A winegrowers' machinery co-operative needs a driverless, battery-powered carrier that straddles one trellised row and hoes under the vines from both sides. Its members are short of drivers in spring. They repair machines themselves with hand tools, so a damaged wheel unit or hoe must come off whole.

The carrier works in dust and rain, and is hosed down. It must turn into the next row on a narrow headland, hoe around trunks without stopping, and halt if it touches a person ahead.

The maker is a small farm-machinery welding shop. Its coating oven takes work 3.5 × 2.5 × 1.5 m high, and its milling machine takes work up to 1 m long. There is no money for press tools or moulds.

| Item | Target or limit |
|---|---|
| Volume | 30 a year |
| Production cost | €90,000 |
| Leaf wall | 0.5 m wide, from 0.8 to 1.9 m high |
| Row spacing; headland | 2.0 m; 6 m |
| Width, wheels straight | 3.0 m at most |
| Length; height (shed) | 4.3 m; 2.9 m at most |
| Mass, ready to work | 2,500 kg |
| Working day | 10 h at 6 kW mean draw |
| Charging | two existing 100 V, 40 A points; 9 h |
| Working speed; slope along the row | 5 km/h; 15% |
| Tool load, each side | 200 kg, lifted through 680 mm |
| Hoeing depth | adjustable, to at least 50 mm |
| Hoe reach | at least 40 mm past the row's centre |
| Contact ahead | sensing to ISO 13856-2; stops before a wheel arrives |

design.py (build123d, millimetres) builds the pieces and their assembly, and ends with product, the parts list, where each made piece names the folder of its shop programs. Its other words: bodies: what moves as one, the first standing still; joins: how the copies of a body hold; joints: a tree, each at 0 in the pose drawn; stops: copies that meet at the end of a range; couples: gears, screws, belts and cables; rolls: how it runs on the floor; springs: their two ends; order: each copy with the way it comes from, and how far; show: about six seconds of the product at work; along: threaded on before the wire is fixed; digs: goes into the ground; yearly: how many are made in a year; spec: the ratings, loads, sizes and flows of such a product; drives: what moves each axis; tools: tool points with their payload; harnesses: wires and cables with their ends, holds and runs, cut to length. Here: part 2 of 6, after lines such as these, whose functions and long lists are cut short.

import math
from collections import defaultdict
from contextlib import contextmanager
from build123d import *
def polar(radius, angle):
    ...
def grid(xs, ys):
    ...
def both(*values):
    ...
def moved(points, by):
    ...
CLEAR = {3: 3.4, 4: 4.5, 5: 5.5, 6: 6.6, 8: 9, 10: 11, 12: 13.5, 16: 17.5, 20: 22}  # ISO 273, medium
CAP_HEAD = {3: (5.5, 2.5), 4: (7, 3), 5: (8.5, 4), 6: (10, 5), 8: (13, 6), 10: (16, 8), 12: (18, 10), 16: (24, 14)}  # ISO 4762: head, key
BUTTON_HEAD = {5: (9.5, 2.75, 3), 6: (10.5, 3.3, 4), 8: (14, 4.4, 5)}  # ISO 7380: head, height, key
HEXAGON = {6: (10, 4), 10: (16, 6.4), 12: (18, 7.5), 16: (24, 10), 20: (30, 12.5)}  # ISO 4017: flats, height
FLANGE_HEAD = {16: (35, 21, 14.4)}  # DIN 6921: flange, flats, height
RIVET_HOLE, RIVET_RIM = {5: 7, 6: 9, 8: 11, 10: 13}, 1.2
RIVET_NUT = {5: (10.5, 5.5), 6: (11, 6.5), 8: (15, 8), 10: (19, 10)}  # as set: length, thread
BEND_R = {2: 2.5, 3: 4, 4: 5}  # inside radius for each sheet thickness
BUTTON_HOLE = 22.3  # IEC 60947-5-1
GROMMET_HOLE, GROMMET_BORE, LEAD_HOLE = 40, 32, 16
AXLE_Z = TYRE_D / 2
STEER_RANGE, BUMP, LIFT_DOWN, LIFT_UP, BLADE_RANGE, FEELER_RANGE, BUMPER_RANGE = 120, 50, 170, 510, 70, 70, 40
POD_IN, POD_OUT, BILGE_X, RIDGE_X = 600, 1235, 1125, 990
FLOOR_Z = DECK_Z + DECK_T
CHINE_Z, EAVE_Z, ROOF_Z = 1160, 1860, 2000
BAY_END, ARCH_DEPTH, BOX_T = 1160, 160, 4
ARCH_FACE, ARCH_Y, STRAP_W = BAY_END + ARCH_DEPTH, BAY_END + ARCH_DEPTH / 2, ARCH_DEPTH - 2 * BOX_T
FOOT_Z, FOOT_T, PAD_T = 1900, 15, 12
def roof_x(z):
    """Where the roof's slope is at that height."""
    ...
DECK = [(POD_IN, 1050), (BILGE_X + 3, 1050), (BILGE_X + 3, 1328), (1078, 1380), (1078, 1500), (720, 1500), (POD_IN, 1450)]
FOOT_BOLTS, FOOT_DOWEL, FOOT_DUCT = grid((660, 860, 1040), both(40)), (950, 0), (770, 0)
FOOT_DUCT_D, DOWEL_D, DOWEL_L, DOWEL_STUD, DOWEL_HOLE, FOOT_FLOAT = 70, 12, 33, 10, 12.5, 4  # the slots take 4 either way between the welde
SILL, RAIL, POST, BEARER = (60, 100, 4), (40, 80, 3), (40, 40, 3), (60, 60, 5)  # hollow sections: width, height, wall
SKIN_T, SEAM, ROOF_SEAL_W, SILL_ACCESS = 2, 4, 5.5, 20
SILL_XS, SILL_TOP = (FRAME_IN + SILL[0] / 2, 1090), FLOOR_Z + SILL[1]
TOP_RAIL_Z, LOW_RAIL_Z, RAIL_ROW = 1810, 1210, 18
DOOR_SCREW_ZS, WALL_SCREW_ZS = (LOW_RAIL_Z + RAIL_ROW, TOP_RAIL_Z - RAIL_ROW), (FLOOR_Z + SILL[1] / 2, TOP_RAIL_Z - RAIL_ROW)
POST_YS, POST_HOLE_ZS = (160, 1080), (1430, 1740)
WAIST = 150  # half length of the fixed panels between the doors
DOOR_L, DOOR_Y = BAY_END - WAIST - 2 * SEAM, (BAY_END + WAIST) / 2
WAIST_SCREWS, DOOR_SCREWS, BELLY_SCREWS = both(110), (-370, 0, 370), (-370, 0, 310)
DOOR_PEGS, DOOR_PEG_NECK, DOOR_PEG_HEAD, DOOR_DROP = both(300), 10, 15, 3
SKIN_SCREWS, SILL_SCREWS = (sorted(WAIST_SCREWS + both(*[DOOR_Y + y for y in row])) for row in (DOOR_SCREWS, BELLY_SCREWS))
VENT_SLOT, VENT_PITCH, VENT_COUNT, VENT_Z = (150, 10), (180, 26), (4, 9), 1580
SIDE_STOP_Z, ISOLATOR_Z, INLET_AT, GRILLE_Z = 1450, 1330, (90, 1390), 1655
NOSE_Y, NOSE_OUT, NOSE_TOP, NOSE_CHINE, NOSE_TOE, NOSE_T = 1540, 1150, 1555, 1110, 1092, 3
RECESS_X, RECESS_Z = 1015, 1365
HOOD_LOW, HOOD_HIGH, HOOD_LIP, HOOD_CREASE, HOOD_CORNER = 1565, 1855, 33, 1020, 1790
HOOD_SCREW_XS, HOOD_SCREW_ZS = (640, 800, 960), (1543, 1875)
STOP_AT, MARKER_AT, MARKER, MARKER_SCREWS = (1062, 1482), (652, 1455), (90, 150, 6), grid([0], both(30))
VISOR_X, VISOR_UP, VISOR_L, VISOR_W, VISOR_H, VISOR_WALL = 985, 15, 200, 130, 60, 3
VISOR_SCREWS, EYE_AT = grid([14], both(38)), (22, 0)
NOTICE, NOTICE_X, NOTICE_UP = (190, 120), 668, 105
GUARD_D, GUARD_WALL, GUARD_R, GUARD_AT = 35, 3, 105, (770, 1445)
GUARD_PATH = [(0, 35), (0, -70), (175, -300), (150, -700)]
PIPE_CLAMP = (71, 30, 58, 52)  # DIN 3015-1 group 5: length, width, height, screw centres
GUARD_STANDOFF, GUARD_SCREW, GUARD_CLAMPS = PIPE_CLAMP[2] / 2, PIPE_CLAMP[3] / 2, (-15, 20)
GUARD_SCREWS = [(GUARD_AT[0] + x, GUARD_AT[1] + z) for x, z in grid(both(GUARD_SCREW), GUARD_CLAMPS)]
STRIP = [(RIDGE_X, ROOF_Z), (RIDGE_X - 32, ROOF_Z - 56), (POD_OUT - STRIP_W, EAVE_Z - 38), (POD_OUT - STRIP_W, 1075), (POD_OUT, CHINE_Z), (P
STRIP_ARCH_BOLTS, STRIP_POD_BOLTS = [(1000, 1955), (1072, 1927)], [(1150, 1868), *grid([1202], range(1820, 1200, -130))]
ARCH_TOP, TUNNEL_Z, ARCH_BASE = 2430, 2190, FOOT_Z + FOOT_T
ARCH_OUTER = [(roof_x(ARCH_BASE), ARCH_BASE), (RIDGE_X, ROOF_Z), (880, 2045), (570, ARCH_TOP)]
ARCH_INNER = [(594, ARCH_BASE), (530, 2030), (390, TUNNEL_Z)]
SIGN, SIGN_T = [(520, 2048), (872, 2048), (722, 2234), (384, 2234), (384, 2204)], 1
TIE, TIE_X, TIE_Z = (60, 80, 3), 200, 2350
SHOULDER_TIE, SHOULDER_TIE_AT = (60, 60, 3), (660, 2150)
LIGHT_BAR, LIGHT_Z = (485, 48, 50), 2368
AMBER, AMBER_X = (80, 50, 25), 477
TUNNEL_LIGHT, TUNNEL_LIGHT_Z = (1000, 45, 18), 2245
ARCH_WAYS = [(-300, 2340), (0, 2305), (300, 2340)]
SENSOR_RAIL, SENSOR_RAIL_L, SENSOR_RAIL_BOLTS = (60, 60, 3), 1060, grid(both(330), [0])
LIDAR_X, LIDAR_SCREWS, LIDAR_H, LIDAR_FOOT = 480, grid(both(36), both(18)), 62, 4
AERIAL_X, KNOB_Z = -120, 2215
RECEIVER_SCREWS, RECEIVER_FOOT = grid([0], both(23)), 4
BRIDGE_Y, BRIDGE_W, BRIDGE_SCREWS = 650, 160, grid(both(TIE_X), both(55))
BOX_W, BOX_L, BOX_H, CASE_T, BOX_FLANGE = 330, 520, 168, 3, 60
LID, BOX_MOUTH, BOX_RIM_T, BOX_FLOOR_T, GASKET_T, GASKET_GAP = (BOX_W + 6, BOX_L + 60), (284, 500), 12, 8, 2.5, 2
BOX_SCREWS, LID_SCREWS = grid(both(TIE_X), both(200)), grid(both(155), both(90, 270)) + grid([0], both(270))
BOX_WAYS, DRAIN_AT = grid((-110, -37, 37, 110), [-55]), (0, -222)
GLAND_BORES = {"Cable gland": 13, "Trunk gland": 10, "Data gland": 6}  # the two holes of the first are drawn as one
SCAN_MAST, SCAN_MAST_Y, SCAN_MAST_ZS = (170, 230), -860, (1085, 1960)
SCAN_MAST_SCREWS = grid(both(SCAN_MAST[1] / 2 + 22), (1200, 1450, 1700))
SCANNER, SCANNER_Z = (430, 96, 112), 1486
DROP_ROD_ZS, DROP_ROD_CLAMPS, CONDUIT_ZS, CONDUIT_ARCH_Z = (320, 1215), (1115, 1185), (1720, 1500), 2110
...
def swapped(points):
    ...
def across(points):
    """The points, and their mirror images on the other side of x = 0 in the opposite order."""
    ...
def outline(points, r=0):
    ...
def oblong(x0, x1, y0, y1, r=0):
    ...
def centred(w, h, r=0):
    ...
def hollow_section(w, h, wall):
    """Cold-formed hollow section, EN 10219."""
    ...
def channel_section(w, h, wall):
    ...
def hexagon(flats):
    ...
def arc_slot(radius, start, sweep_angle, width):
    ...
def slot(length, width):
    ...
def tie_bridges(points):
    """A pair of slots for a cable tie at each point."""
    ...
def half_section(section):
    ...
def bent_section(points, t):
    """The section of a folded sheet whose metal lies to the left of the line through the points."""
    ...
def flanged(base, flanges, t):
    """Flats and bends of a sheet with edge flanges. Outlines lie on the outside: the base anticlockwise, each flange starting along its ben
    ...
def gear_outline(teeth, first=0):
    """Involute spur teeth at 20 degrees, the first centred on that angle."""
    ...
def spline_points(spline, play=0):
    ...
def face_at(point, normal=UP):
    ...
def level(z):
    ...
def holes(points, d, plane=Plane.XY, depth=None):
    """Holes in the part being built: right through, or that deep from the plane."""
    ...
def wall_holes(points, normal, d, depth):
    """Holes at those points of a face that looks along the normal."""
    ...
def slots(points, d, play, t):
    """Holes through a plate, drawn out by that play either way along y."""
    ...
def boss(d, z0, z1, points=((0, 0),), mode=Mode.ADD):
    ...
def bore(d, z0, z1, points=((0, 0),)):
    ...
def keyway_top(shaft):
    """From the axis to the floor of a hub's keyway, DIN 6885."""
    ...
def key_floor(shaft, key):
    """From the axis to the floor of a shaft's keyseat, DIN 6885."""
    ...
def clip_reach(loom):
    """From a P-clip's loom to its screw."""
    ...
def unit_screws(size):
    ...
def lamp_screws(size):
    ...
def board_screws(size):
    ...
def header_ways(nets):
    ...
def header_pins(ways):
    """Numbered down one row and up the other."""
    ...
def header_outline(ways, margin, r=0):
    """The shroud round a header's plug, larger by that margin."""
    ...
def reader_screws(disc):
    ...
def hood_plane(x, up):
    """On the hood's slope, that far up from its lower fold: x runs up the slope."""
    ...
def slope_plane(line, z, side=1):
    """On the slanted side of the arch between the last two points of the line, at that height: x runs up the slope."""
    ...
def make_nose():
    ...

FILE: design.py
def make_guard_backing():
    with BuildPart() as backing:
        extrude(oblong(POD_IN + NOSE_T + BEND_R[NOSE_T], GUARD_AT[0] + 80, RECESS_Z + 20, NOSE_TOP - 30, 5), CHEEK_T)
        holes(GUARD_SCREWS, 6)
        holes(moved(MARKER_SCREWS, MARKER_AT), 5)
    return backing.part


def make_opposite_nose():
    with BuildPart() as nose:
        mirror(make_nose(), Plane.YZ)
    return nose.part


def make_chin():
    with BuildPart() as chin:
        extrude(oblong(0, NOSE_Y - NOSE_T - ARCH_FACE - 4, 0, math.hypot(NOSE_OUT - NOSE_TOE, NOSE_CHINE - FLOOR_Z) - 2), NOSE_T)
    return chin.part


# ======== Pod covers
def make_hood():
    back, front, inner = ARCH_FACE + SKIN_T, NOSE_Y + SKIN_T, POD_IN
    crease = [(HOOD_CREASE, back, HOOD_HIGH), (NOSE_OUT - 12, front, HOOD_LOW)]
    top_lip = [(inner, back, HOOD_HIGH), (HOOD_CREASE - 30, back, HOOD_HIGH), (HOOD_CREASE - 30, back, HOOD_HIGH + HOOD_LIP), (inner, back, HOOD_HIGH + HOOD_LIP)]
    low_lip = [(inner, front, HOOD_LOW), (NOSE_OUT - 35, front, HOOD_LOW), (NOSE_OUT - 35, front, HOOD_LOW - HOOD_LIP), (inner, front, HOOD_LOW - HOOD_LIP)]
    fall = (HOOD_HIGH - HOOD_CORNER - 7) / (NOSE_OUT - HOOD_CREASE)
    facet = [*crease, (NOSE_OUT, front, HOOD_LOW - 12 * fall), (NOSE_OUT, back, HOOD_CORNER + 7)]
    with BuildPart() as hood:
        add(flanged([(inner, back, HOOD_HIGH), *crease, (inner, front, HOOD_LOW)], [top_lip, low_lip, facet], SKIN_T))
        wall_holes([(x, y, z) for x in HOOD_SCREW_XS for y, z in zip((front, back), HOOD_SCREW_ZS)], END, CLEAR[6], SKIN_T)
        holes(VISOR_SCREWS, CLEAR[4], hood_plane(VISOR_X, VISOR_UP), SKIN_T)
        holes([EYE_AT], 12.3, hood_plane(VISOR_X, VISOR_UP), SKIN_T)
    return hood.part


def make_opposite_hood():
    with BuildPart() as hood:
        mirror(make_hood(), Plane.YZ)
    return hood.part


def make_visor():
    def gable(x, scale):
        return Plane.YZ.offset(x) * outline(across([(VISOR_W / 2 * scale, 0), (VISOR_W / 2 * scale, VISOR_WALL), (2, VISOR_WALL + VISOR_H * scale)]))

    def room(x, scale):
        return Plane.YZ.offset(x) * outline(across([(30 * scale, -1), (30 * scale, 32 * scale), (1, (VISOR_H - 1) * scale)]))

    with BuildPart() as visor:
        loft([gable(0, 1), gable(VISOR_L, 0.06)])
        loft([room(0, 1), room(VISOR_L * 0.92, 0.04)], mode=Mode.SUBTRACT)
        bore(3.3, 0, 14, VISOR_SCREWS)
    return visor.part


def make_edge_strip():
    with BuildPart() as strip:
        extrude(outline(STRIP, 6), BOX_T)
        holes(STRIP_ARCH_BOLTS + STRIP_POD_BOLTS, CLEAR[8])
    return strip.part


def make_notice_plate():
    with BuildPart() as plate:
        extrude(centred(*NOTICE, 5), SIGN_T)
    return plate.part


def bent_tube(points, d, wall, radius):
    """Sweeps a tube, or a rod if it has no wall, through the points in the part being built."""
    with BuildLine(mode=Mode.PRIVATE) as path:
        FilletPolyline(*points, radius=radius)
    with BuildSketch(Plane(path.wire() @ 0, z_dir=path.wire() % 0), mode=Mode.PRIVATE) as section:
        Circle(d / 2)
        if wall:
            Circle(d / 2 - wall, mode=Mode.SUBTRACT)
    sweep(section.sketch, path.wire())


def make_cane_guard():
    with BuildPart() as guard:
        bent_tube([(x, 0, z) for x, z in GUARD_PATH], GUARD_D, GUARD_WALL, GUARD_R)
    return guard.part


def make_tunnel_wall():
    with BuildPart() as wall:
        extrude(oblong(SEAM - BAY_END, BAY_END - SEAM, FLOOR_Z, TOP_RAIL_Z - SEAM / 2, 3), SKIN_T)
        holes(grid(SKIN_SCREWS, WALL_SCREW_ZS), CLEAR[6])
    return wall.part


def make_mast_wall():
    with BuildPart() as wall:
        add(make_tunnel_wall())
        holes(moved(SCAN_MAST_SCREWS, (SCAN_MAST_Y, 0)), CLEAR[8])
    return wall.part


def make_mast_backing():
    with BuildPart() as backing:
        extrude(oblong(*both(SCAN_MAST[1] / 2 + 45), SILL_TOP, TOP_RAIL_Z - RAIL[1] / 2), CHEEK_T)
        extrude(oblong(*both(SCAN_MAST[1] / 2 - 5), SILL_TOP + 60, TOP_RAIL_Z - 100, 20), CHEEK_T, mode=Mode.SUBTRACT)
        holes(SCAN_MAST_SCREWS, 8)
    return backing.part


def make_roof(length=DOOR_L, screws=DOOR_SCREWS):
    hem = TOP_RAIL_Z + SEAM / 2
    with BuildPart() as roof:
        extrude(Plane.XZ * bent_section([(POD_OUT, hem), (POD_OUT, EAVE_Z), (RIDGE_X, ROOF_Z), (POD_IN, ROOF_Z), (POD_IN, hem)], SKIN_T), length / 2, both=True)
        wall_holes([(x, y, TOP_RAIL_Z + RAIL_ROW) for x, y in grid((POD_IN, POD_OUT), screws)], OUT, CLEAR[6] + 1, SKIN_T)
    return roof.part


def make_roof_seal():
    hem = TOP_RAIL_Z + RAIL[1] / 2
    with BuildPart() as seal:
        extrude(Plane.XZ * bent_section([(POD_OUT, hem), (POD_OUT, EAVE_Z), (RIDGE_X, ROOF_Z), (POD_IN, ROOF_Z), (POD_IN, hem)], 4), ROOF_SEAL_W / 2, both=True)
    return seal.part


def make_waist_roof():
    return make_roof(2 * WAIST, WAIST_SCREWS)


def make_belly_sheet(length, screws, sill_screws):
    under = FLOOR_Z - SKIN_T
    with BuildPart() as belly:
        extrude(Plane.XZ * bent_section([(POD_IN, under), (BILGE_X, under), (POD_OUT, CHINE_Z), (POD_OUT, LOW_RAIL_Z - SEAM / 2)], SKIN_T), length / 2, both=True)
        wall_holes([(x, y, under) for x, y in grid(SILL_XS, sill_screws)], DOWN, CLEAR[6], SKIN_T)
        wall_holes([(POD_OUT, y, LOW_RAIL_Z - RAIL_ROW) for y in screws], OUT, CLEAR[6] + 1, SKIN_T)
    return belly.part


def make_belly():
    bilge = slope_plane([(BILGE_X, FLOOR_Z - SKIN_T), (POD_OUT, CHINE_Z)], FLOOR_Z + 10)
    with BuildPart() as belly:
        add(make_belly_sheet(DOOR_L, DOOR_SCREWS, BELLY_SCREWS))
        extrude(bilge * oblong(-POD_IN, 0, -DOOR_L, DOOR_Y + SEAM - DECK[0][1]), POD_IN, both=True, mode=Mode.SUBTRACT)  # clears the deck
        holes([(TOOL_WAY[0], TOOL_WAY[1] - DOOR_Y)], BUTTON_HOLE, level(FLOOR_Z), SKIN_T)
    return belly.part


def make_opposite_belly():
    with BuildPart() as belly:
        mirror(make_belly(), Plane.YZ)
    return belly.part


def make_waist_belly():
    with BuildPart() as belly:
        add(make_belly_sheet(2 * WAIST, WAIST_SCREWS, WAIST_SCREWS))
        extrude(level(FLOOR_Z) * outline(swapped(across(swapped(WELL))), 5), SKIN_T, dir=DOWN, mode=Mode.SUBTRACT)
    return belly.part


def make_door():
    low, high, half = LOW_RAIL_Z + SEAM / 2, TOP_RAIL_Z - SEAM / 2, DOOR_L / 2
    lips = [[(y, low + 45, 0), (y, high - 45, 0), (y, high - 45, -25), (y, low + 45, -25)] for y in both(half)]
    with BuildPart() as door:
        add(flanged([(-half, low, 0), (half, low, 0), (half, high, 0), (-half, high, 0)], lips, SKIN_T))
        holes(grid(DOOR_SCREWS, DOOR_SCREW_ZS), CLEAR[6], depth=SKIN_T)
        holes(grid(DOOR_PEGS, [DOOR_SCREW_ZS[1] - DOOR_DROP]), DOOR_PEG_NECK + 2 * DOOR_DROP, depth=SKIN_T)  # unscrewed, it hangs behind the pegs' heads
        with BuildSketch():
            with Locations((0, VENT_Z)), GridLocations(*VENT_PITCH, *VENT_COUNT):
                SlotOverall(*VENT_SLOT)
        extrude(amount=-SKIN_T, mode=Mode.SUBTRACT)
    return door.part


def make_switch_panel():
    with BuildPart() as panel:
        extrude(oblong(-WAIST, WAIST, LOW_RAIL_Z + SEAM / 2, TOP_RAIL_Z - SEAM / 2, 3), CASE_T)
        holes(grid(WAIST_SCREWS, DOOR_SCREW_ZS), CLEAR[6])
        holes([(0, SIDE_STOP_Z), (0, ISOLATOR_Z)], BUTTON_HOLE)
        holes([INLET_AT], INLET_STEM + 0.3)
        with BuildSketch():
            with Locations((0, GRILLE_Z)), GridLocations(0, 20, 1, 10):
                SlotOverall(220, VENT_SLOT[1])
        extrude(amount=CASE_T, mode=Mode.SUBTRACT)
    return panel.part


def make_battery_tray():
    half = TRAY_L / 2
    with BuildPart() as tray:
        extrude(Plane.YZ * bent_section(across([(half, SILL_TOP - TRAY_TOP), (half, 0)]), TRAY_T), BATTERY[0] / 2, both=True)
        extrude(centred(BATTERY[0] - 140, BATTERY[1] - 140, 40), -TRAY_T, mode=Mode.SUBTRACT)
        holes(BATTERY_BOLTS, RIVET_HOLE[10], depth=TRAY_T)
    return tray.part


def make_tray_back():
    """Braces the tray, and stops the pack over its screw holes."""
    half = TRAY_L / 2 + 6
    with BuildPart() as back:
        extrude(outline(across([(half - 120, SILL_TOP + 80), (half - 50, SILL_TOP), (half, SILL_TOP), (half, TRAY_TOP + 30)]), 4), TRAY_T)
    return back.part


def make_panel(units):
    """An aluminium plate that carries the drives of one half of a pod, and spreads their heat."""
    drives = [(INVERTER, INVERTER_Y, UNIT_Z), (SERVO_DRIVE, STEER_DRIVE_Y, UNIT_Z), (SERVO_DRIVE, TOOL_DRIVE_Y, UNIT_Z)]
    with BuildPart() as panel:
        extrude(oblong(*PANEL_YS, *PANEL_ZS, 10), PANEL_T)
        holes(grid(POST_YS, POST_HOLE_ZS), CLEAR[6])
        holes([p for size, *at in drives + units for p in moved(swapped(unit_screws(size)), at)], 5)
        extrude(tie_bridges([*grid(LANE_TIES, (POWER_LANE_Z, SIGNAL_LANE_Z, TRUNK_LANE_Z)), PACK_TIE, TOOL_TIE]), PANEL_T, mode=Mode.SUBTRACT)
    return panel.part


def make_power_panel():
    return make_panel([(FUSE_BLOCK, NODE_Y, FUSE_BLOCK_Z), (CONTACTOR, CONTACTOR_Y, CONTACTOR_Z), (CONTACTOR, CHARGE_Y, CONTACTOR_Z)])


def make_node_panel():
    return make_panel([(CONVERTER, NODE_Y, CONVERTER_Z), (NODE_CASE, NODE_Y, NODE_Z)])


def make_node_lid():
    with BuildPart() as lid:
        extrude(centred(*NODE_CASE[:2], 6), CASE_T)
        holes(NODE_LID_SCREWS, CLEAR[4])
        for at, nets in NODE_SOCKETS.values():
            extrude(Pos(*at) * header_outline(header_ways(nets), 1.6, 1), CASE_T, mode=Mode.SUBTRACT)
    return lid.part


# ======== Arch
def make_arch_face():
    with BuildPart() as face:
        extrude(outline(across(ARCH_OUTER) + across(ARCH_INNER)[::-1]), BOX_T)
        for size, x in ((LIGHT_BAR, 0), (AMBER, -AMBER_X), (AMBER, AMBER_X)):
            holes(moved(lamp_screws(size), (x, LIGHT_Z)), RIVET_HOLE[5])
            holes([(x, LIGHT_Z)], LEAD_HOLE)
        holes(across(STRIP_ARCH_BOLTS), RIVET_HOLE[8])
    return face.part


def make_arch_back():
    with BuildPart() as back:
        extrude(outline(across(ARCH_OUTER) + across(ARCH_INNER)[::-1]), BOX_T)
        holes(ARCH_WAYS, GROMMET_HOLE)
        holes(moved(lamp_screws(TUNNEL_LIGHT), (0, TUNNEL_LIGHT_Z)) + moved(swapped(unit_screws(SWITCH)), (0, SWITCH_Z)), RIVET_HOLE[5])
        holes([(0, TUNNEL_LIGHT_Z)], LEAD_HOLE)
    return back.part


def make_top_strap():
    start = ARCH_BASE + BOX_T
    knob = slope_plane(ARCH_OUTER, KNOB_Z)
    with BuildPart() as strap:
        extrude(Plane.XZ * bent_section(across([(roof_x(start), start), *ARCH_OUTER[1:]]), BOX_T), STRAP_W / 2, both=True)
        holes(SENSOR_RAIL_BOLTS, RIVET_HOLE[8], level(ARCH_TOP), BOX_T)
        holes([(0, 0)], LEAD_HOLE, knob, BOX_T)
        holes(RECEIVER_SCREWS, RIVET_HOLE[5], knob, BOX_T)
    return strap.part


def make_under_strap():
    with BuildPart() as strap:
        extrude(Plane.XZ * bent_section(across(ARCH_INNER)[::-1], BOX_T), STRAP_W / 2, both=True)
        holes(grid([0], both(clip_reach(CONDUIT))), RIVET_HOLE[6], slope_plane(ARCH_INNER, CONDUIT_ARCH_Z, -1), BOX_T)
    return strap.part


def make_arch_foot(slotted=False):
    with BuildPart() as foot:
        extrude(oblong(ARCH_INNER[0][0] - 4, roof_x(ARCH_BASE) + 10, -ARCH_DEPTH / 2, ARCH_DEPTH / 2), FOOT_T)
        holes(FOOT_BOLTS, 16)
        slots([FOOT_DOWEL], DOWEL_HOLE, FOOT_FLOAT, FOOT_T) if slotted else holes([FOOT_DOWEL], DOWEL_HOLE)
        holes([FOOT_DUCT], FOOT_DUCT_D)
    return foot.part


def make_slotted_foot():
    return make_arch_foot(slotted=True)


def make_tie():
    with BuildPart() as tie:
        extrude(Plane.XZ * hollow_section(*TIE), BAY_END, both=True)
        wall_holes([(0, y, -TIE[1] / 2) for x, y in BOX_SCREWS if x > 0], DOWN, RIVET_HOLE[6], TIE[2])
        wall_holes([(0, y + at, TIE[1] / 2) for x, y in BRIDGE_SCREWS if x > 0 for at in both(BRIDGE_Y)], UP, RIVET_HOLE[6], TIE[2])
    return tie.part


def make_shoulder_tie():
    with BuildPart() as tie:
        extrude(Plane.XZ * hollow_section(*SHOULDER_TIE), BAY_END, both=True)
        wall_holes([(0, 0, -SHOULDER_TIE[1] / 2)], DOWN, 5, SHOULDER_TIE[2])  # vent for welding
    return tie.part


def make_warning_panel():
    with BuildPart() as panel:
        extrude(outline(SIGN, 3), SIGN_T)
    return panel.part


def make_sensor_rail():
    top = level(SENSOR_RAIL[1] / 2)
    with BuildPart() as rail:
        extrude(Plane.YZ * hollow_section(*SENSOR_RAIL), SENSOR_RAIL_L / 2, both=True)
        holes(SENSOR_RAIL_BOLTS, CLEAR[8])
        holes(SENSOR_RAIL_BOLTS, LEAD_HOLE, top, SENSOR_RAIL[2])  # the screws' heads pass the top wall
        holes(across(moved(LIDAR_SCREWS, (LIDAR_X, 0))), RIVET_HOLE[5], top, SENSOR_RAIL[2])
        holes([(AERIAL_X, 0)], RIVET_HOLE[6], top, SENSOR_RAIL[2])
        wall_holes([(x, SENSOR_RAIL[0] / 2, 0) for x in both(SENSOR_RAIL_L / 2 - 14)], END, CLEAR[6], SENSOR_RAIL[2])
    return rail.part


def make_aerial_bridge():
    with BuildPart() as bridge:
        extrude(centred(2 * TIE_X + TIE[0], BRIDGE_W, 12), CASE_T)
        holes(BRIDGE_SCREWS, CLEAR[6])
        holes([(0, 0)], BUTTON_HOLE)
    return bridge.part


def make_control_box():
    with BuildPart() as box:
        extrude(Plane.XZ * bent_section(across([(-BOX_W / 2 - BOX_FLANGE, -CASE_T), (-BOX_W / 2, -CASE_T), (-BOX_W / 2, -BOX_H)]), CASE_T), BOX_L / 2, both=True)
        holes(BOX_SCREWS, CLEAR[6] + 1)
        holes([DRAIN_AT], 12.3)
    return box.part


def make_box_floor():
    """Takes the threads, so that no hole passes the box's skin."""
    with BuildPart() as floor:
        extrude(centred(BOX_MOUTH[0] - 14, BOX_MOUTH[1] - 120, 10), BOX_FLOOR_T)
        holes(moved(swapped(board_screws(MAIN_BOARD)), (0, MAIN_BOARD_Y)), 3)
        holes(moved(swapped(unit_screws(COMPUTER)), (0, COMPUTER_Y)) + moved(swapped(unit_screws(SAFETY_RELAY)), (0, RELAY_Y)), 5)
    return floor.part


def make_box_end():
    half, floor = BOX_W / 2 - CASE_T, CASE_T - BOX_H
    with BuildPart() as end:
        extrude(Plane.YZ * bent_section([(BOX_L / 2 - 4, floor), (BOX_L / 2 - 4, -CASE_T), (BOX_L / 2 + 30, -CASE_T)], CASE_T), half, both=True)
        fillet(end.edges().filter_by(Axis.Y).group_by(Axis.Z)[0], BEND_R[CASE_T] + 0.5)
        wall_holes([(x, BOX_L / 2 - 4, z) for x, z in BOX_WAYS], END, BUTTON_HOLE, CASE_T)
    return end.part


def make_box_rim():
    with BuildPart() as rim:
        extrude(centred(*LID, 5), BOX_RIM_T)
        extrude(centred(*BOX_MOUTH, 10), BOX_RIM_T, mode=Mode.SUBTRACT)
        holes(LID_SCREWS, 5, level(BOX_RIM_T), 9.5)
    return rim.part


def make_lid_gasket():
    with BuildPart() as gasket:
        extrude(centred(*LID, 5), GASKET_T)
        extrude(centred(*BOX_MOUTH, 10), GASKET_T, mode=Mode.SUBTRACT)
        holes(LID_SCREWS, CLEAR[5])
    return gasket.part


def make_box_lid():
    with BuildPart() as lid:
        extrude(centred(*LID, 5), SKIN_T)
        holes(LID_SCREWS, CLEAR[5])
    return lid.part


def make_scanner_mast():
    deep, half = SCAN_MAST[0], SCAN_MAST[1] / 2
    with BuildPart() as mast:
        extrude(level(SCAN_MAST_ZS[0]) * bent_section(swapped(across([(half + 42, -CASE_T), (half, -CASE_T), (half, -deep)])), CASE_T), SCAN_MAST_ZS[1] - SCAN_MAST_ZS[0])
        holes(SCAN_MAST_SCREWS, CLEAR[8], Plane.YZ)
        holes(moved(swapped(unit_screws(SCANNER)), (0, SCANNER_Z)), RIVET_HOLE[5], Plane.YZ)
        holes(grid(both(GUARD_SCREW), DROP_ROD_CLAMPS), CLEAR[6], Plane.YZ)
        wall_holes([(-deep / 2, -half, z) for z in CONDUIT_ZS], MID, RIVET_HOLE[6], CASE_T)
    return mast.part


def make_rod_backing():
    with BuildPart() as backing:
        extrude(oblong(*both(SCAN_MAST[1] / 2 - CASE_T - BEND_R[CASE_T]), SCAN_MAST_ZS[0] + 5, DROP_ROD_ZS[1], 5), CHEEK_T)
        holes(grid(both(GUARD_SCREW), DROP_ROD_CLAMPS), 6)
    return backing.part


def make_drop_rod():
    with BuildPart() as rod:
        boss(GUARD_D, *DROP_ROD_ZS)
        bore(GUARD_D - 2 * GUARD_WALL, *DROP_ROD_ZS)
    return rod.part


# ======== Steering and leg
def make_yoke(machined=True, seat=YOKE_T - YOKE_SEAT):
    with BuildPart() as yoke:
        extrude(outline([(LEG_IN - 8, -YOKE_HALF), (105, -YOKE_HALF), (120, -195), (120, 135), (30, YOKE_HALF), (LEG_IN - 8, YOKE_HALF)], 10), YOKE_T)
        boss(2 * YOKE_R, 0, YOKE_T)
        if machined:
            bore(YOKE_PILOT, seat, seat + YOKE_SEAT)
        holes([(0, 0)], YOKE_HOLE if machined else YOKE_HOLE - BORE_STOCK)
        holes(YOKE_BOLTS, CLEAR[12])
        holes(YOKE_CLAMPS, CLEAR[6])
        holes(YOKE_DRAINS, CLEAR[12])
        holes([*QUILL_SCREWS, (YOKE_CLIP_X, clip_reach(LEG_LOOM))], 6)
    return yoke.part


def make_opposite_yoke():
    return make_yoke(seat=0)


def make_stop_peg():
    with BuildPart() as peg:
        boss(PEG_D, 0, PEG_H)
    return peg.part


def make_cheek():
    with BuildPart() as cheek:
        with BuildSketch() as side:
            Polygon(*CHEEK, align=None)
            for corner in CHEEK:
                fillet(side.vertices().sort_by_distance(corner)[0], THROAT_R if corner in THROAT else 4)
        extrude(amount=CHEEK_T)
        holes(LEG_COVER_SCREWS, 6)
        holes([(LASHING_X, z + step) for z in LASHING_ZS for step in both(LASHING_SCREW)], 8)
        holes([LEG_SIDE_WAY], LEAD_HOLE)
    return cheek.part


def make_leg_rib():
    """Carries the strut plate on down the outside of a cheek, and takes the wheel's pull and braking off the pillars."""
    with BuildPart() as rib:
        extrude(outline(LEG_RIB), HUB_PLATE_T)
    return rib.part


def drive_seat():
    """Cuts the reducer's bore and the holes for it and the motor in the plate being built."""
    holes([(0, AXLE_Z)], HUB_PLATE_BORE)
    holes(moved(swapped(REDUCER_BOLTS), (0, AXLE_Z)), CLEAR[12])
    holes(moved(MOTOR_BOLTS, (0, AXLE_Z)), 8)


def make_strut_plate(foot=PILLAR_Z + PILLAR_L):
    with BuildPart() as plate:
        extrude(oblong(-LEG_HALF, LEG_HALF, foot, YOKE_Z), HUB_PLATE_T)
        extrude(Pos(0, YOKE_Z) * centred(LEG_WAY[0], 2 * LEG_WAY[1] - 10, 10), HUB_PLATE_T, mode=Mode.SUBTRACT)
    return plate.part


def make_hub_plate():
    with BuildPart() as plate:
        add(make_strut_plate(AXLE_Z - 150))
        extrude(Pos(0, LEG_WINDOW_Z) * centred(*LEG_WINDOW, 50), HUB_PLATE_T, mode=Mode.SUBTRACT)
        drive_seat()
    return plate.part


def block_screws():
    return grid(both(PILLAR_Y - BLOCK_SCREW, PILLAR_Y + BLOCK_SCREW), [z + BLOCK[2] / 2 for z in BLOCK_ZS])


def make_slider_plate():
    with BuildPart() as plate:
        extrude(oblong(3 - LEG_HALF, LEG_HALF - 3, AXLE_Z - 140, DAMPER_Z + 38, 12), HUB_PLATE_T)
        drive_seat()
        holes(block_screws(), CLEAR[10])
    return plate.part


def make_foot_plate():
    with BuildPart() as plate:
        extrude(centred(PILLAR_LUG_W, 2 * LEG_HALF), PILLAR_LUG_T)
        holes(grid([0], both(PILLAR_Y)), PILLAR_HOLE)
    return plate.part


def make_pillar_lug():
    with BuildPart() as lug:
        extrude(oblong(-PILLAR_LUG_W / 2, MOTOR_X - PILLAR_X, -PILLAR_LUG_W / 2, LEG_HALF - PILLAR_Y), PILLAR_LUG_T)
        fillet(lug.edges().filter_by(Axis.Z).group_by(Axis.X)[0].sort_by(Axis.Y)[0], 25)
        holes([(0, 0)], PILLAR_HOLE)
    return lug.part


def make_lug(height, radius, t, pin):
    """An eye whose foot lies that far along x from its pin."""
    with BuildPart() as lug:
        extrude(oblong(0, height, -radius, radius), t)
        boss(2 * radius, 0, t)
        holes([(0, 0)], pin + 0.25)
    return lug.part


def make_damper_lug():
    return make_lug(MOTOR_X - DAMPER_X, 22, CHEEK_T, 16)


def make_pillar():
    with BuildPart() as pillar:
        revolve(half_section(PILLAR_SECTION))
        wall_holes([(0, 0, 0), (0, 0, PILLAR_L)], UP, PILLAR_BOLT, PILLAR_THREAD)
    return pillar.part


def make_pillar_shim():
    with BuildPart() as shim:
        boss(BUFFER_D, 0, SHIM_T)
        holes([(0, 0)], CLEAR[PILLAR_BOLT])
    return shim.part


def make_guide_block():
    back = MOTOR_X - PILLAR_X
    with BuildPart() as block:
        extrude(oblong(back - BLOCK[0], back, -BLOCK[1] / 2, BLOCK[1] / 2), BLOCK[2])
        holes([(0, 0)], BLOCK_BORE)
        chamfer(block.edges().filter_by(GeomType.CIRCLE).sort_by(Axis.Z)[-1], 0.5)
        wall_holes([(back, y, BLOCK[2] / 2) for y in both(BLOCK_SCREW)], OUT, 10, 24)
    return block.part

def make_road_spring():
    with BuildPart() as spring:
        boss(ROAD_SPRING["outer"], 0, ROAD_SPRING["fitted_length"])
        holes([(0, 0)], ROAD_SPRING["outer"] - 2 * ROAD_SPRING["wire"])
    return spring.part


def make_leg_cover():
    back, half = LEG_IN - 5, LEG_HALF + CHEEK_T + SKIN_T
    with BuildPart() as cover:
        section = bent_section([(back + LEG_COVER_LIP, half), (back, half), (back, -half), (back + LEG_COVER_LIP, -half)], SKIN_T)
        extrude(level(LEG_COVER_ZS[0]) * section, LEG_COVER_ZS[1] - LEG_COVER_ZS[0])
        holes(LEG_COVER_SCREWS, CLEAR[6], Plane.XZ)
        holes(moved(swapped(RELEASE_SCREWS), (0, AXLE_Z)), RELEASE_HOLE, Plane.YZ)
    return cover.part


def make_loom_bracket():
    feet = [p for p in swapped(BRAKE_SCREWS) if p[1] > 0]
    with BuildPart() as bracket:
        extrude(outline(across([(20, 95), (45, 50), (45, 20), (70, 20), (70, 55), (32, BRACKET_CLIP + 35)]), 5), BRACKET_T)
        holes(feet, CLEAR[6])
        holes([(0, BRACKET_CLIP + clip_reach(LEG_LOOM))], CLEAR[6])
    return bracket.part


def make_bumper_hoop():
    with BuildPart() as hoop:
        bent_tube(BUMPER_PATH, BUMPER_D, BUMPER_WALL, BUMPER_R)
    return hoop.part


def make_hoop_boss():
    with BuildPart() as hinge:
        extrude(centred(HINGE_BAR, HINGE_BAR), HINGE_XS[1] - HINGE_XS[0])
        holes([(0, 0)], HINGE_BUSH[1])
    return hinge.part


def make_hoop_tail():
    """The spring pulls on its tip, and the ends of its slot are the hoop's stops."""
    corners = [polar(r, TAIL_ANGLE + turn) for r, turn in ((42, -135), (64, -37), (81, -8), (81, 8), (64, 37), (42, 135))]
    with BuildPart() as tail:
        extrude(outline(corners, 8), CHEEK_T)
        extrude(arc_slot(TAIL_STOP_R, 180.6, BUMPER_RANGE - 1.2, HINGE_BUSH[0] + 1), CHEEK_T, both=True, mode=Mode.SUBTRACT)
        holes([(0, 0)], HINGE_BUSH[1])
        holes([TAIL_TIP], HOOK_HOLE)
    return tail.part


def make_bumper_lug():
    with BuildPart() as lug:
        add(make_lug(HINGE_REACH, 22, CHEEK_T, HINGE_BUSH[0]))
        holes([(TAIL_STOP_R, 0)], HINGE_BUSH[0] + 0.25)
    return lug.part


def make_spring_lug():
    return make_lug(HINGE_REACH + TAIL_TIP[0], 13, CHEEK_T, HOOK_HOLE - 0.25)


def make_hooked_spring(sizes):
    wire, outer, length = (sizes[size] for size in ("wire", "outer", "fitted_length"))
    mean = outer - wire
    with BuildPart() as spring:
        boss(outer, mean - wire / 2, length - mean + wire / 2)
        holes([(0, 0)], mean - wire)
        with Locations([Plane((0, 0, z), OUT, END) for z in (mean / 2, length - mean / 2)]):
            Torus(mean / 2, wire / 2)
        with Locations((-mean / 2, 0, length / 2)):
            Cylinder(wire / 2 - 0.2, length - mean)
        boss(2 * outer, 0, length, mode=Mode.INTERSECT)  # a spring is measured between the middles of its hooks' wires
    return spring.part


def make_bumper_spring():
    return make_hooked_spring(BUMPER_SPRING)


def make_pinion():
    with BuildPart() as pinion:
        revolve(half_section(PINION_SECTION))
        extrude(gear_outline(PINION_TEETH), PINION_W, dir=UP, mode=Mode.INTERSECT)
        extrude(outline(spline_points(PINION_SPLINE)), PINION_W, mode=Mode.SUBTRACT)
    return pinion.part


def make_quill():
    with BuildPart() as quill:
        revolve(half_section(QUILL_SECTION))
        holes(QUILL_SCREWS, CLEAR[6])
    return quill.part


def make_end_washer(d=36, screw=10):
    with BuildPart() as washer:
        boss(d, 0, CAP_T)
        holes([(0, 0)], CLEAR[screw])
    return washer.part


def make_shaft_cap():
    return make_end_washer(56, 12)


# ======== Wheel hub
def make_wheel_spindle():
    with BuildPart() as spindle:
        revolve(half_section(SPINDLE_SECTION))
        holes(SPINDLE_BOLTS, CLEAR[12], level(SPINDLE_FACE))
    return spindle.part


def make_wheel_hub():
    with BuildPart() as hub:
        revolve(half_section(HUB_SECTION))
        holes(STUDS, STUD_D + 0.5, level(HUB_END))
    return hub.part


def make_drive_flange():
    with BuildPart() as flange:
        revolve(half_section(DRIVE_FLANGE_SECTION))
        holes(STUDS, STUD_D + 0.5, level(WHEEL_FACE))
        extrude(outline(spline_points(SPLINE)), SHAFT_END, mode=Mode.SUBTRACT)
    return flange.part


# ======== Lift
def make_mast():
    with BuildPart() as mast:
        extrude(channel_section(*MAST), MAST_ZS[1] - MAST_ZS[0])
    return mast.part


def make_mast_tie():
    with BuildPart() as tie:
        extrude(oblong(-MAST_BACK, MAST_BACK, 0, MAST_BAY - MAST[0] / 2), MAST_TIE_T)
    return tie.part


def make_mast_cap():
    with BuildPart() as cap:
        extrude(oblong(MAST_X - MAST_BACK - 12, RAM_X + 40, *both(MAST[0] / 2 + 12), 8), YOKE_T)
    return cap.part


def make_ram_lug():
    return make_lug(RAM_LUG_H, 28, RAM_LUG_T, RAM_PIN)


def make_ram_pin():
    with BuildPart() as pin:
        revolve(half_section(RAM_PIN_SECTION))
        wall_holes([(0, 0, RAM_PIN_SECTION[0][1])], DOWN, 10, 20)
    return pin.part


def make_carriage():
    with BuildPart() as carriage:
        extrude(channel_section(*CARRIAGE), CARRIAGE_TOP - CARRIAGE_Z)
        holes([(CARRIAGE[1] / 2, z - CARRIAGE_Z) for z in ROLLER_ZS], ROLLER_STUD + 0.25, Plane.YZ)
    return carriage.part


def make_carriage_web():
    """Closes the channel up to the top rollers, as the blade's drag bends and twists it most at the lower ones."""
    with BuildPart() as web:
        extrude(oblong(*both(CARRIAGE[0] / 2 - CARRIAGE[2]), CARRIAGE_Z, WEB_TOP), CHEEK_T)
        extrude(Pos(0, ROLLER_ZS[0]) * Rot(0, 0, 90) * slot(*WEB_WINDOW), CHEEK_T, mode=Mode.SUBTRACT)
    return web.part


def make_sleeve_plate():
    """Its tongue reaches between the masts to the carriage."""
    with BuildPart() as plate:
        extrude(centred(SLEEVE_L, SLEEVE_W, 6), SLEEVE_T)
        extrude(Pos(MAST_X - SLEEVE_X, 0) * oblong(*both(CARRIAGE[0] / 2), CARRIAGE[1] / 2 - BAR_Y, 0), SLEEVE_T)
    return plate.part


def make_sleeve_top():
    with BuildPart() as top:
        add(make_sleeve_plate())
        extrude(oblong(MAST_X + MAST_BACK + 5 - SLEEVE_X, SLEEVE_L / 2, -BAR_Y - RAM_FORK / 2 - 12, 0, 6), SLEEVE_T)  # carries the ram's lugs
    return top.part


def make_sleeve_side():
    with BuildPart() as side:
        extrude(centred(SLEEVE_L, BAR[1] + SLEEVE_PLAY), SLEEVE_T)
    return side.part


def make_clamp_pad():
    with BuildPart() as pad:
        add(make_sleeve_side())
        holes(grid(CLAMP_XS, [0]), 12)
    return pad.part


def make_tool_bar():
    with BuildPart() as bar:
        extrude(Plane.YZ.offset(BAR_START) * centred(*BAR), BAR_END - BAR_START)
        wall_holes([(BAR_STOP, 0, BAR[1] / 2)], UP, 10, 22)
        wall_holes([(BAR_END, y, z) for y, z in BAR_END_SCREWS], OUT, 10, 22)
        wall_holes([(BAR_CLIP_X, y, 0) for y in both(BAR[0] / 2)], END, 6, 12)
    return bar.part


def make_nut_bracket():
    with BuildPart() as bracket:
        extrude(oblong(BAR[0] / 2 + SLEEVE_PLAY + SLEEVE_T - SCREW_Y, 32, *both(BAR[1] / 2)), SLEEVE_T)
        fillet(bracket.edges().filter_by(Axis.Z).group_by(Axis.X)[-1], 10)
        holes([(0, 0)], SCREW_NUT[0] + 0.4)
        holes(SCREW_NUT_BOLTS, 6)
    return bracket.part


def make_bar_end_plate():
    with BuildPart() as plate:
        extrude(oblong(-BAR[0] / 2, SCREW_Y + 25, *both(BAR[1] / 2), 4), SLEEVE_T)
        holes(BAR_END_SCREWS, CLEAR[10])
        holes([(SCREW_Y, 0)], SCREW_JOURNAL + 2 * SLEEVE_PLAY)  # the screw floats, so the bar's play doesn't bend it
    return plate.part


def make_screw_head():
    with BuildPart() as head:
        extrude(hexagon(SCREW_HEAD[0]), SCREW_HEAD[1])
        holes([(0, 0)], SCREW_JOURNAL)
        holes([(0, SCREW_HEAD[1] / 2)], SCREW_PIN, Plane.XZ)
    return head.part


# ======== Hoe
def make_tool_arm():
    heel = TRIP_Y - BAR[1]
    with BuildPart() as arm:
        extrude(Plane.XZ.offset(-ARM_END) * centred(*BAR), ARM_END - heel)
        split(bisect_by=Plane((0, heel, BAR[1] / 2), z_dir=(0, 1, 1)))  # the mitre gives the head room to swing
        wall_holes([(x, GAUGE_Y + y, 0) for x, y in grid(both(BAR[0] / 2), GAUGE_BOLT_YS)], OUT, 12, 22)
        for y, d in zip((TRIP_Y, SHEAR_Y), TRIP_HOLES):
            holes([(y, 0)], d, Plane.YZ)
    return arm.part


def make_head_clevis():
    with BuildPart() as clevis:
        extrude(oblong(TRIP_Y - 30, SHEAR_Y + 14, *both(BAR[1] / 2)), CLEVIS_T)
        fillet(clevis.edges().filter_by(Axis.Z).group_by(Axis.Y)[-1], 14)
        for y, d in zip((TRIP_Y, SHEAR_Y), TRIP_HOLES):
            holes([(y, 0)], d)
    return clevis.part


def make_head_plate(machined=True):
    with BuildPart() as plate:
        extrude(outline(HEAD_PLATE, 15), HEAD_PLATE_T)
        holes([(0, 0)], HEAD_PILOT if machined else HEAD_PILOT - 2 * BORE_STOCK)
        holes(HEAD_BOLTS, CLEAR[10])
        holes([FEELER_AT], FEELER_BUSH_D)
        holes(moved(FEELER_SCREWS, FEELER_AT), 5)
        for z, way in ((0, DOWN), (HEAD_PLATE_T, UP)):  # in both faces, so one plate serves either side
            wall_holes([(*p, z) for p in moved([(y, -x) for x, y in reader_screws(FEELER_DISC)], FEELER_AT)], way, 3, 9)
        holes(moved([LEVER_STOP_AT], FEELER_AT), LEVER_STOP_D)
        holes([SPRING_ANCHOR], 6)
    return plate.part


def make_hoe_housing():
    with BuildPart() as housing:
        revolve(half_section(HOUSING_SECTION))
        holes(HEAD_BOLTS, 10, level(HEAD_UNDER))
        wall_holes([(0, HOUSING_D / 2, NIPPLE_Z)], END, 6, HOUSING_D / 4)
    return housing.part


def make_hoe_spindle():
    with BuildPart() as spindle:
        revolve(half_section(HOE_SPINDLE_SECTION))
        wall_holes([(0, 0, HOE_SPINDLE_SECTION[0][1])], DOWN, 12, 24)
        for shaft, key, z in ((HEAD_BEARING[0], HUB_KEY, HUB_KEY_Z), (TANG_D, TANG_KEY, TANG_KEY_Z)):
            for way in (IN, OUT):
                extrude(Plane(way * key_floor(shaft, key) + UP * z, x_dir=UP, z_dir=way) * slot(key[2], key[0]), key[1], mode=Mode.SUBTRACT)
    return spindle.part


def make_blade_hub():
    with BuildPart() as hub:
        revolve(half_section(BLADE_HUB_SECTION))
        extrude(oblong(*both(keyway_top(HEAD_BEARING[0])), *both(HUB_KEY[0] / 2)), HUB_SEAT[1], mode=Mode.SUBTRACT)
        wall_holes([(x, y, BLADE_Z + BLADE_T) for x, y in BLADE_SCREWS], DOWN, 10, 24)
    return hub.part


def make_blade_blank():
    with BuildPart() as blank:
        extrude(oblong(0, BLADE_L, *both(BLADE_W / 2)), BLADE_T)
        boss(BLADE_HUB_D, 0, BLADE_T)
        with Locations(*[face_at((x, y, 0), DOWN) for x, y in BLADE_SCREWS]):
            CounterSinkHole(CLEAR[10] / 2, BLADE_SINK / 2, counter_sink_angle=90)
    return blank.part


def make_blade():
    run = (BLADE_T - BLADE_LAND) / math.tan(math.radians(BLADE_BEVEL))
    with BuildPart() as blade:
        add(make_blade_blank())
        for side in (-1, 1):  # both edges are ground, so one blade serves either side
            bevel = outline([(side * BLADE_W / 2, BLADE_LAND), (side * BLADE_W / 2, BLADE_T), (side * (BLADE_W / 2 - run), BLADE_T)])
            extrude(Plane.YZ.offset(BLADE_HEEL) * bevel, BLADE_L, mode=Mode.SUBTRACT)
    return blade.part


def make_feeler():
    with BuildPart() as feeler:
        bent_tube(FEELER_PATH, FEELER_D, 0, FEELER_R)
        holes([(0, LEVER_Z + LEVER_T / 2)], CROSS_HOLE, Plane.XZ)
    return feeler.part


def make_feeler_bush():
    with BuildPart() as bush:
        revolve(half_section(FEELER_BUSH_SECTION))
        holes(FEELER_SCREWS, CLEAR[5])
    return bush.part


def make_feeler_lever():
    heel = [polar(LEVER_HEEL * math.sqrt(2), CROSS_ANGLE + turn) for turn in both(45)]
    gap = [polar(LEVER_HEEL + 2, CROSS_ANGLE + 180 + turn) for turn in both(28)]  # between quadrant and arm, where the pin is driven out
    with BuildPart() as lever:
        extrude(outline([*heel, *[polar(50, angle) for angle in (-35, 5, 48, 90)], *gap, polar(62, 107), polar(62, 132)], 5), LEVER_T)
        extrude(arc_slot(LEVER_STOP_R, LEVER_STOP_ANGLE + 0.9 - FEELER_RANGE, FEELER_RANGE - 1.8, LEVER_STOP_D + 1), LEVER_T, both=True, mode=Mode.SUBTRACT)
        holes([(0, 0)], FEELER_D + 0.1)
        holes([LEVER_TIP], 6)
        wall_holes([(*polar(LEVER_HEEL, CROSS_ANGLE), LEVER_T / 2)], polar(1, CROSS_ANGLE), CROSS_HOLE, 3 * LEVER_HEEL)
    return lever.part


def make_feeler_spring():
    return make_hooked_spring(FEELER_SPRING)


def make_gauge_leg():
    with BuildPart() as leg:
        extrude(outline([(-24, GAUGE_Z - 25), (24, GAUGE_Z - 25), (62, BAR_Z - 60), (62, BAR_Z + 20), (-42, BAR_Z + 20), (-42, BAR_Z - 60)], 10), GAUGE_LEG_T)
        holes([p for step in GAUGE_STEPS for p in moved(grid(GAUGE_BOLT_YS, [BAR_Z]), step)] + [(0, GAUGE_Z)], 12.5)
    return leg.part


def make_gauge_axle():
    with BuildPart() as axle:
        revolve(half_section(GAUGE_AXLE_SECTION))
    return axle.part


# ======== Boards
def make_board(size, pins=()):
    with BuildPart() as board:
        extrude(centred(*size), BOARD_T)
        holes(board_screws(size), 3.2)
        if pins:
            holes(pins, HEADER_DRILL)
    return board.part


def make_node_board():
    return make_board(NODE_BOARD, [pin for at, nets in NODE_SOCKETS.values() for pin in moved(header_pins(header_ways(nets)), at)])


def make_main_board():
    return make_board(MAIN_BOARD)


# ======== Standard parts
def hex_socket(key, top, depth):
    extrude(level(top) * hexagon(key), -depth, mode=Mode.SUBTRACT)


def make_cap_screw(d, length):
    with BuildPart() as screw:
        revolve(half_section([(0, -length), (d, -length), (d, 0), (CAP_HEAD[d][0], 0), (CAP_HEAD[d][0], d, d / 12), (0, d)]))
        hex_socket(CAP_HEAD[d][1], d, 0.55 * d)
    return screw.part


def make_button_screw(d, length):
    head, height, key = BUTTON_HEAD[d]
    with BuildPart() as screw:
        revolve(half_section([(0, -length), (d, -length), (d, 0), (head, 0), (0.9 * head, 0.45 * height), (1.25 * key, height), (0, height)]))
        hex_socket(key, height, 0.6 * height)
    return screw.part


def make_hex_bolt(d, length):
    with BuildPart() as bolt:
        extrude(hexagon(HEXAGON[d][0]), HEXAGON[d][1])
        boss(d, -length, 0)
    return bolt.part


def make_flange_bolt(d, length):
    with BuildPart() as bolt:
        revolve(half_section([(0, -length), (d, -length), (d, 0), (FLANGE_HEAD[d][0], 0), (FLANGE_HEAD[d][0], 0.15 * d), (HEXAGON[d][0] - 1, 0.3 * d), (0, 0.3 * d)]))
        extrude(hexagon(FLANGE_HEAD[d][1]), FLANGE_HEAD[d][2])
    return bolt.part


def make_countersunk_screw(d, length):
    with BuildPart() as screw:
        revolve(half_section([(0, -length), (d, -length), (d, -0.62 * d), (2.24 * d, 0), (0, 0)]))
        hex_socket(0.6 * d, 0, 0.44 * d)
    return screw.part


def make_set_screw(d, length):
    with BuildPart() as screw:
        revolve(half_section([(0, -length), (d, -length, 0.6), (d, 0), (0, 0)]))
        hex_socket(d / 2, 0, 3)
    return screw.part


def make_tapping_screw():
    with BuildPart() as screw:
        revolve(half_section([(0, -13), (0.8, -13), (4.2, -9.6), (4.2, 0), (8, 0), (8, 2), (5.2, 3.5), (0, 3.5)]))
    return screw.part


def make_nut(d, flats, height):
    with BuildPart() as nut:
        extrude(hexagon(flats), height)
        holes([(0, 0)], d)
    return nut.part


def make_lock_nut(d):
    with BuildPart() as nut:
        extrude(hexagon(HEXAGON[d][0]), 0.91 * d)
        boss(0.88 * HEXAGON[d][0], 0, 1.21 * d)
        holes([(0, 0)], d)
    return nut.part


def make_stem_nut():
    return make_nut(22, 27, 5)


def make_inlet_nut():
    return make_nut(INLET_STEM, 36, 5)


def make_jam_nut():
    return make_nut(12, HEXAGON[12][0], 6)


def make_rivet_nut(d):
    length, thread = RIVET_NUT[d]
    with BuildPart() as nut:  # its rim, which beds into the wall's face, and the collar to which its neck folds are left out
        revolve(half_section([(d, -length), (RIVET_HOLE[d], -length), (RIVET_HOLE[d], -RIVET_RIM), (d + 0.8, -RIVET_RIM), (d + 0.8, thread - length), (d, thread - length)]))
    return nut.part


def make_camera_nut():
    return make_nut(12, 15, 3)


def make_wheel_nut():
    return make_nut(STUD_D, 27, 18)


def make_wheel_stud():
    with BuildPart() as stud:
        revolve(half_section([(0, -6), (28, -6, 1), (28, 0), (STUD_D + 0.54, 0), (STUD_D + 0.54, 16), (STUD_D, 17), (STUD_D, 65, 1), (0, 65)]))
    return stud.part


def make_dowel():
    with BuildPart() as dowel:
        revolve(half_section([(0, -PAD_T), (DOWEL_STUD, -PAD_T, 1), (DOWEL_STUD, 0), (DOWEL_D, 0), (DOWEL_D, FOOT_T), (DOWEL_D / 2, DOWEL_L), (0, DOWEL_L)]))
        extrude(level(DOWEL_L) * hexagon(3), -4, mode=Mode.SUBTRACT)
    return dowel.part


def make_door_peg():
    with BuildPart() as peg:
        revolve(half_section([(0, -12), (6, -12), (6, 0), (DOOR_PEG_NECK, 0), (DOOR_PEG_NECK, 3), (DOOR_PEG_HEAD, 3), (DOOR_PEG_HEAD, 5.5, 1), (0, 5.5)]))
        hex_socket(4, 5.5, 3)
    return peg.part


def make_screw_pin():
    with BuildPart() as pin:  # its slot is left out
        revolve(half_section([(3, 0), (SCREW_PIN, 0, 0.5), (SCREW_PIN, SCREW_HEAD[0], 0.5), (3, SCREW_HEAD[0])]))
    return pin.part


def make_hinge_bush():
    inner, outer, length, flange, t = HINGE_BUSH
    with BuildPart() as bush:
        revolve(half_section([(inner + 0.06, t - length), (outer, t - length, 0.4), (outer, 0), (flange, 0), (flange, t), (inner + 0.06, t)]))
    return bush.part


def make_grease_nipple():
    with BuildPart() as nipple:
        revolve(half_section([(0, -5), (6, -5), (6, 3), (4.5, 5), (6.5, 7), (6.5, 10, 2), (0, 10)]))
        extrude(hexagon(7), 3)
    return nipple.part


def make_lever_stop():
    with BuildPart() as pin:  # its coils are drawn as one wall, pressing a little into the hole
        revolve(half_section([(6, 0), (LEVER_STOP_D + 0.08, 0, 1), (LEVER_STOP_D + 0.08, HEAD_PLATE_T), (LEVER_STOP_D, HEAD_PLATE_T + 1), (LEVER_STOP_D, LEVER_STOP_L, 1), (6, LEVER_STOP_L)]))
    return pin.part


def make_lever_pin():
    with BuildPart() as pin:  # its coils are drawn as one wall, pressing a little into the hole
        revolve(half_section([(2.5, 0), (CROSS_HOLE + 0.08, 0, 0.5), (CROSS_HOLE + 0.08, LEVER_PIN_L, 0.5), (2.5, LEVER_PIN_L)]))
    return pin.part


def make_key(key):
    with BuildPart() as part:
        extrude(slot(key[2], key[0]), key[1])
    return part.part


def make_hub_key():
    return make_key(HUB_KEY)


def make_tang_key():
    return make_key(TANG_KEY)


def make_ring(inner, outer, height):
    with BuildPart() as ring:
        boss(outer, 0, height)
        holes([(0, 0)], inner)
    return ring.part


def raceway(bearing, z):
    """Diameter of a taper roller bearing's outer raceway, that far from the cup's back."""
    return bearing[1] - 0.4 * (bearing[1] - bearing[0]) + 0.56 * z


def make_cup(bearing):
    _, outer, _, _, wide = bearing
    with BuildPart() as cup:
        revolve(half_section([(raceway(bearing, 0), 0), (outer, 0, 1.2), (outer, wide), (raceway(bearing, wide), wide)]))
    return cup.part


def make_cone(bearing):
    inner, outer, total, wide, cup = bearing
    rib = (inner + outer) / 2
    with BuildPart() as cone:
        revolve(half_section([(inner, total - wide), (rib - 6, total - wide), (rib - 6, 4), (raceway(bearing, 3) - 0.06, 3), (raceway(bearing, cup) - 0.06, cup), (rib, cup + 2), (rib, total), (inner, total, 1.5)]))
    return cone.part


def make_hub_bearing_cup():
    return make_cup(HUB_BEARING)


def make_hub_bearing_cone():
    return make_cone(HUB_BEARING)


def make_hoe_bearing_cup():
    return make_cup(HEAD_BEARING)


def make_hoe_bearing_cone():
    return make_cone(HEAD_BEARING)


def make_lip_seal(inner, outer, wide):
    with BuildPart() as seal:
        revolve(half_section([(inner + 4, 0), (outer, 0, 0.7), (outer, wide, 0.7), (outer - 5, wide), (outer - 5, 0.3 * wide), (inner + 7, 0.3 * wide), (inner + 6, 0.9 * wide), (inner, 0.75 * wide), (inner, 0.65 * wide)]))
    return seal.part


def make_hub_seal():
    return make_lip_seal(*HUB_SEAL)


def make_hoe_seal():
    return make_lip_seal(*HEAD_SEAL)


def make_slotted_nut(d, outer, height):
    with BuildPart() as nut:
        revolve(half_section([(d, 0), (outer, 0, 2), (outer, height, 0.5), (d, height)]))
        with PolarLocations(outer / 2, 4):
            Box(6, 7, height, align=STANDING, mode=Mode.SUBTRACT)
    return nut.part


def make_hub_nut():
    return make_slotted_nut(*HUB_NUT)


def make_hoe_nut():
    return make_slotted_nut(*HEAD_NUT)


def make_pillar_bush():
    return make_ring(PILLAR_D, BLOCK_BORE, BUSH_L)


def make_pillar_wiper():
    return make_ring(PILLAR_D, BLOCK_BORE, (BLOCK[2] - BUSH_L) / 2)


def make_bump_stop():
    return make_ring(PILLAR_D - 1, BUFFER_D, BUFFER_H)


def make_peg_sleeve():
    return make_ring(PEG_D - 0.8, PEG_SLEEVE, 40)


def make_grommet(wall=BOX_T, way=GROMMET_BORE, hole=GROMMET_HOLE):
    with BuildPart() as grommet:
        revolve(half_section([(way, -wall - 3), (hole - 1, -wall - 3), (hole + 4, -wall), (hole, -wall), (hole, 0), (hole + 8, 0), (hole + 8, 3, 1.5), (way, 3)]))
    return grommet.part


def make_blind_grommet():
    return make_grommet(BOX_T, 0)


def make_leg_grommet():
    return make_grommet(CHEEK_T, 12, LEAD_HOLE)


def make_loom_grommet():
    return make_grommet(BOX_T, FOOT_DUCT_D - 8, FOOT_DUCT_D)


def make_duct_grommet():
    return make_grommet(PAD_T + FOOT_T, FOOT_DUCT_D - 8, FOOT_DUCT_D)


def make_cable_gland(name="Cable gland"):
    with BuildPart() as gland:
        revolve(half_section([(0, -9), (22, -9), (22, 0), (25, 0), (25, 18, 4), (0, 18)]))
        extrude(hexagon(27), 6)
        holes([(0, 0)], GLAND_BORES[name])
    return gland.part


def make_trunk_gland():
    return make_cable_gland("Trunk gland")


def make_data_gland():
    return make_cable_gland("Data gland")


def make_blanking_plug():
    with BuildPart() as plug:
        extrude(hexagon(27), 5)
        boss(22, -9, 0)
    return plug.part


def make_drain_plug():
    with BuildPart() as plug:
        extrude(hexagon(17), 6)
        boss(12, -8, 0)
        holes([(0, 0)], 3)
    return plug.part


def make_clip(loom):
    middle = loom / 2 + CLIP_WALL
    with BuildPart() as clip:
        with BuildSketch(Plane.XZ):
            add(oblong(-7, clip_reach(loom), 0, CLIP_FOOT))
            with Locations((clip_reach(loom), middle)):
                Circle(middle)
                Circle(loom / 2, mode=Mode.SUBTRACT)
        extrude(amount=CLIP_W / 2, both=True)
        holes([(0, 0)], 6.4)
    return clip.part


def make_leg_clip():
    return make_clip(LEG_LOOM)


def make_tool_clip():
    return make_clip(TOOL_LOOM)


def make_conduit_clip():
    return make_clip(CONDUIT)


def make_tie_mount():
    with BuildPart() as mount:
        extrude(centred(26, 26, 3), 1.5)
        extrude(centred(14, 8), MOUNT_H)
        extrude(Plane.XZ * oblong(-4, 4, 1.5, MOUNT_H - 2), 5, both=True, mode=Mode.SUBTRACT)
    return mount.part


def make_pipe_clamp():
    with BuildPart() as half:
        extrude(centred(*PIPE_CLAMP[:2], 8), GUARD_STANDOFF - 0.5)
        holes([(0, GUARD_STANDOFF)], GUARD_D, Plane.XZ)
        holes(grid(both(GUARD_SCREW), [0]), CLEAR[6])
    return half.part


def make_lashing_eye():
    with BuildPart() as eye:
        extrude(centred(2 * LASHING_SCREW + 36, 70, 10), 8)
        extrude(Plane.XZ * outline(across([(28, 4), (26, 40), (12, 56)])), 8, both=True)
        holes([(0, 30)], 28, Plane.XZ)
        holes(grid(both(LASHING_SCREW), [0]), CLEAR[8])
    return eye.part


def make_round_plug(d=GUARD_D, wall=GUARD_WALL):
    with BuildPart() as plug:
        revolve(half_section([(0, 0), (d - 2 * wall - 4, 0), (d - 2 * wall - 4, -11), (d - 2 * wall + 0.06, -11, 0.8), (d - 2 * wall + 0.06, 0), (d, 0), (d, 4, 2), (0, 4)]))
    return plug.part


def make_hoop_plug():
    return make_round_plug(BUMPER_D, BUMPER_WALL)


def make_shaft_collar():
    with BuildPart() as collar:
        add(make_ring(FEELER_D + 0.1, *COLLAR))
        wall_holes([(COLLAR[0] / 2, 0, COLLAR[1] / 2)], OUT, 5, 8)
    return collar.part


def make_spring_anchor():
    with BuildPart() as anchor:
        boss(POST_NECK, -LEVER_T, POST_H + 2)
        extrude(hexagon(POST_D), 2.5)
        boss(POST_D, POST_H + 2, POST_H + 4)
    return anchor.part

# ======== Wheels and drives
def sockets(unit):
    """Adds that unit's sockets to the part being built."""
    for plug, foot, out in SOCKETS[unit].values():
        *size, depth = PLUGS.get(plug) or PLUGS[plug.split()[0]]
        plane = Plane(foot, x_dir=END, z_dir=out)
        with Locations(plane.offset(-3)):
            Cylinder(size[0] / 2 + 2, depth + 4, align=STANDING) if len(size) == 1 else Box(size[0] + SHROUD, size[1] + SHROUD, depth + 4, align=STANDING)
        with Locations(plane.offset(depth)):
            Cylinder(size[0] / 2 + 0.2, depth, align=STANDING, mode=Mode.SUBTRACT) if len(size) == 1 else Box(size[0] + 0.4, size[1] + 0.4, depth, align=STANDING, mode=Mode.SUBTRACT)


def keyed(d, key, z0, z1, mode=Mode.ADD):
    """A shaft end with its key, or the bore that takes it."""
    boss(d, z0, z1, mode=mode)
    extrude(level(z0) * oblong(0, d / 2 + 2.5, *both(key / 2)), z1 - z0, mode=mode)
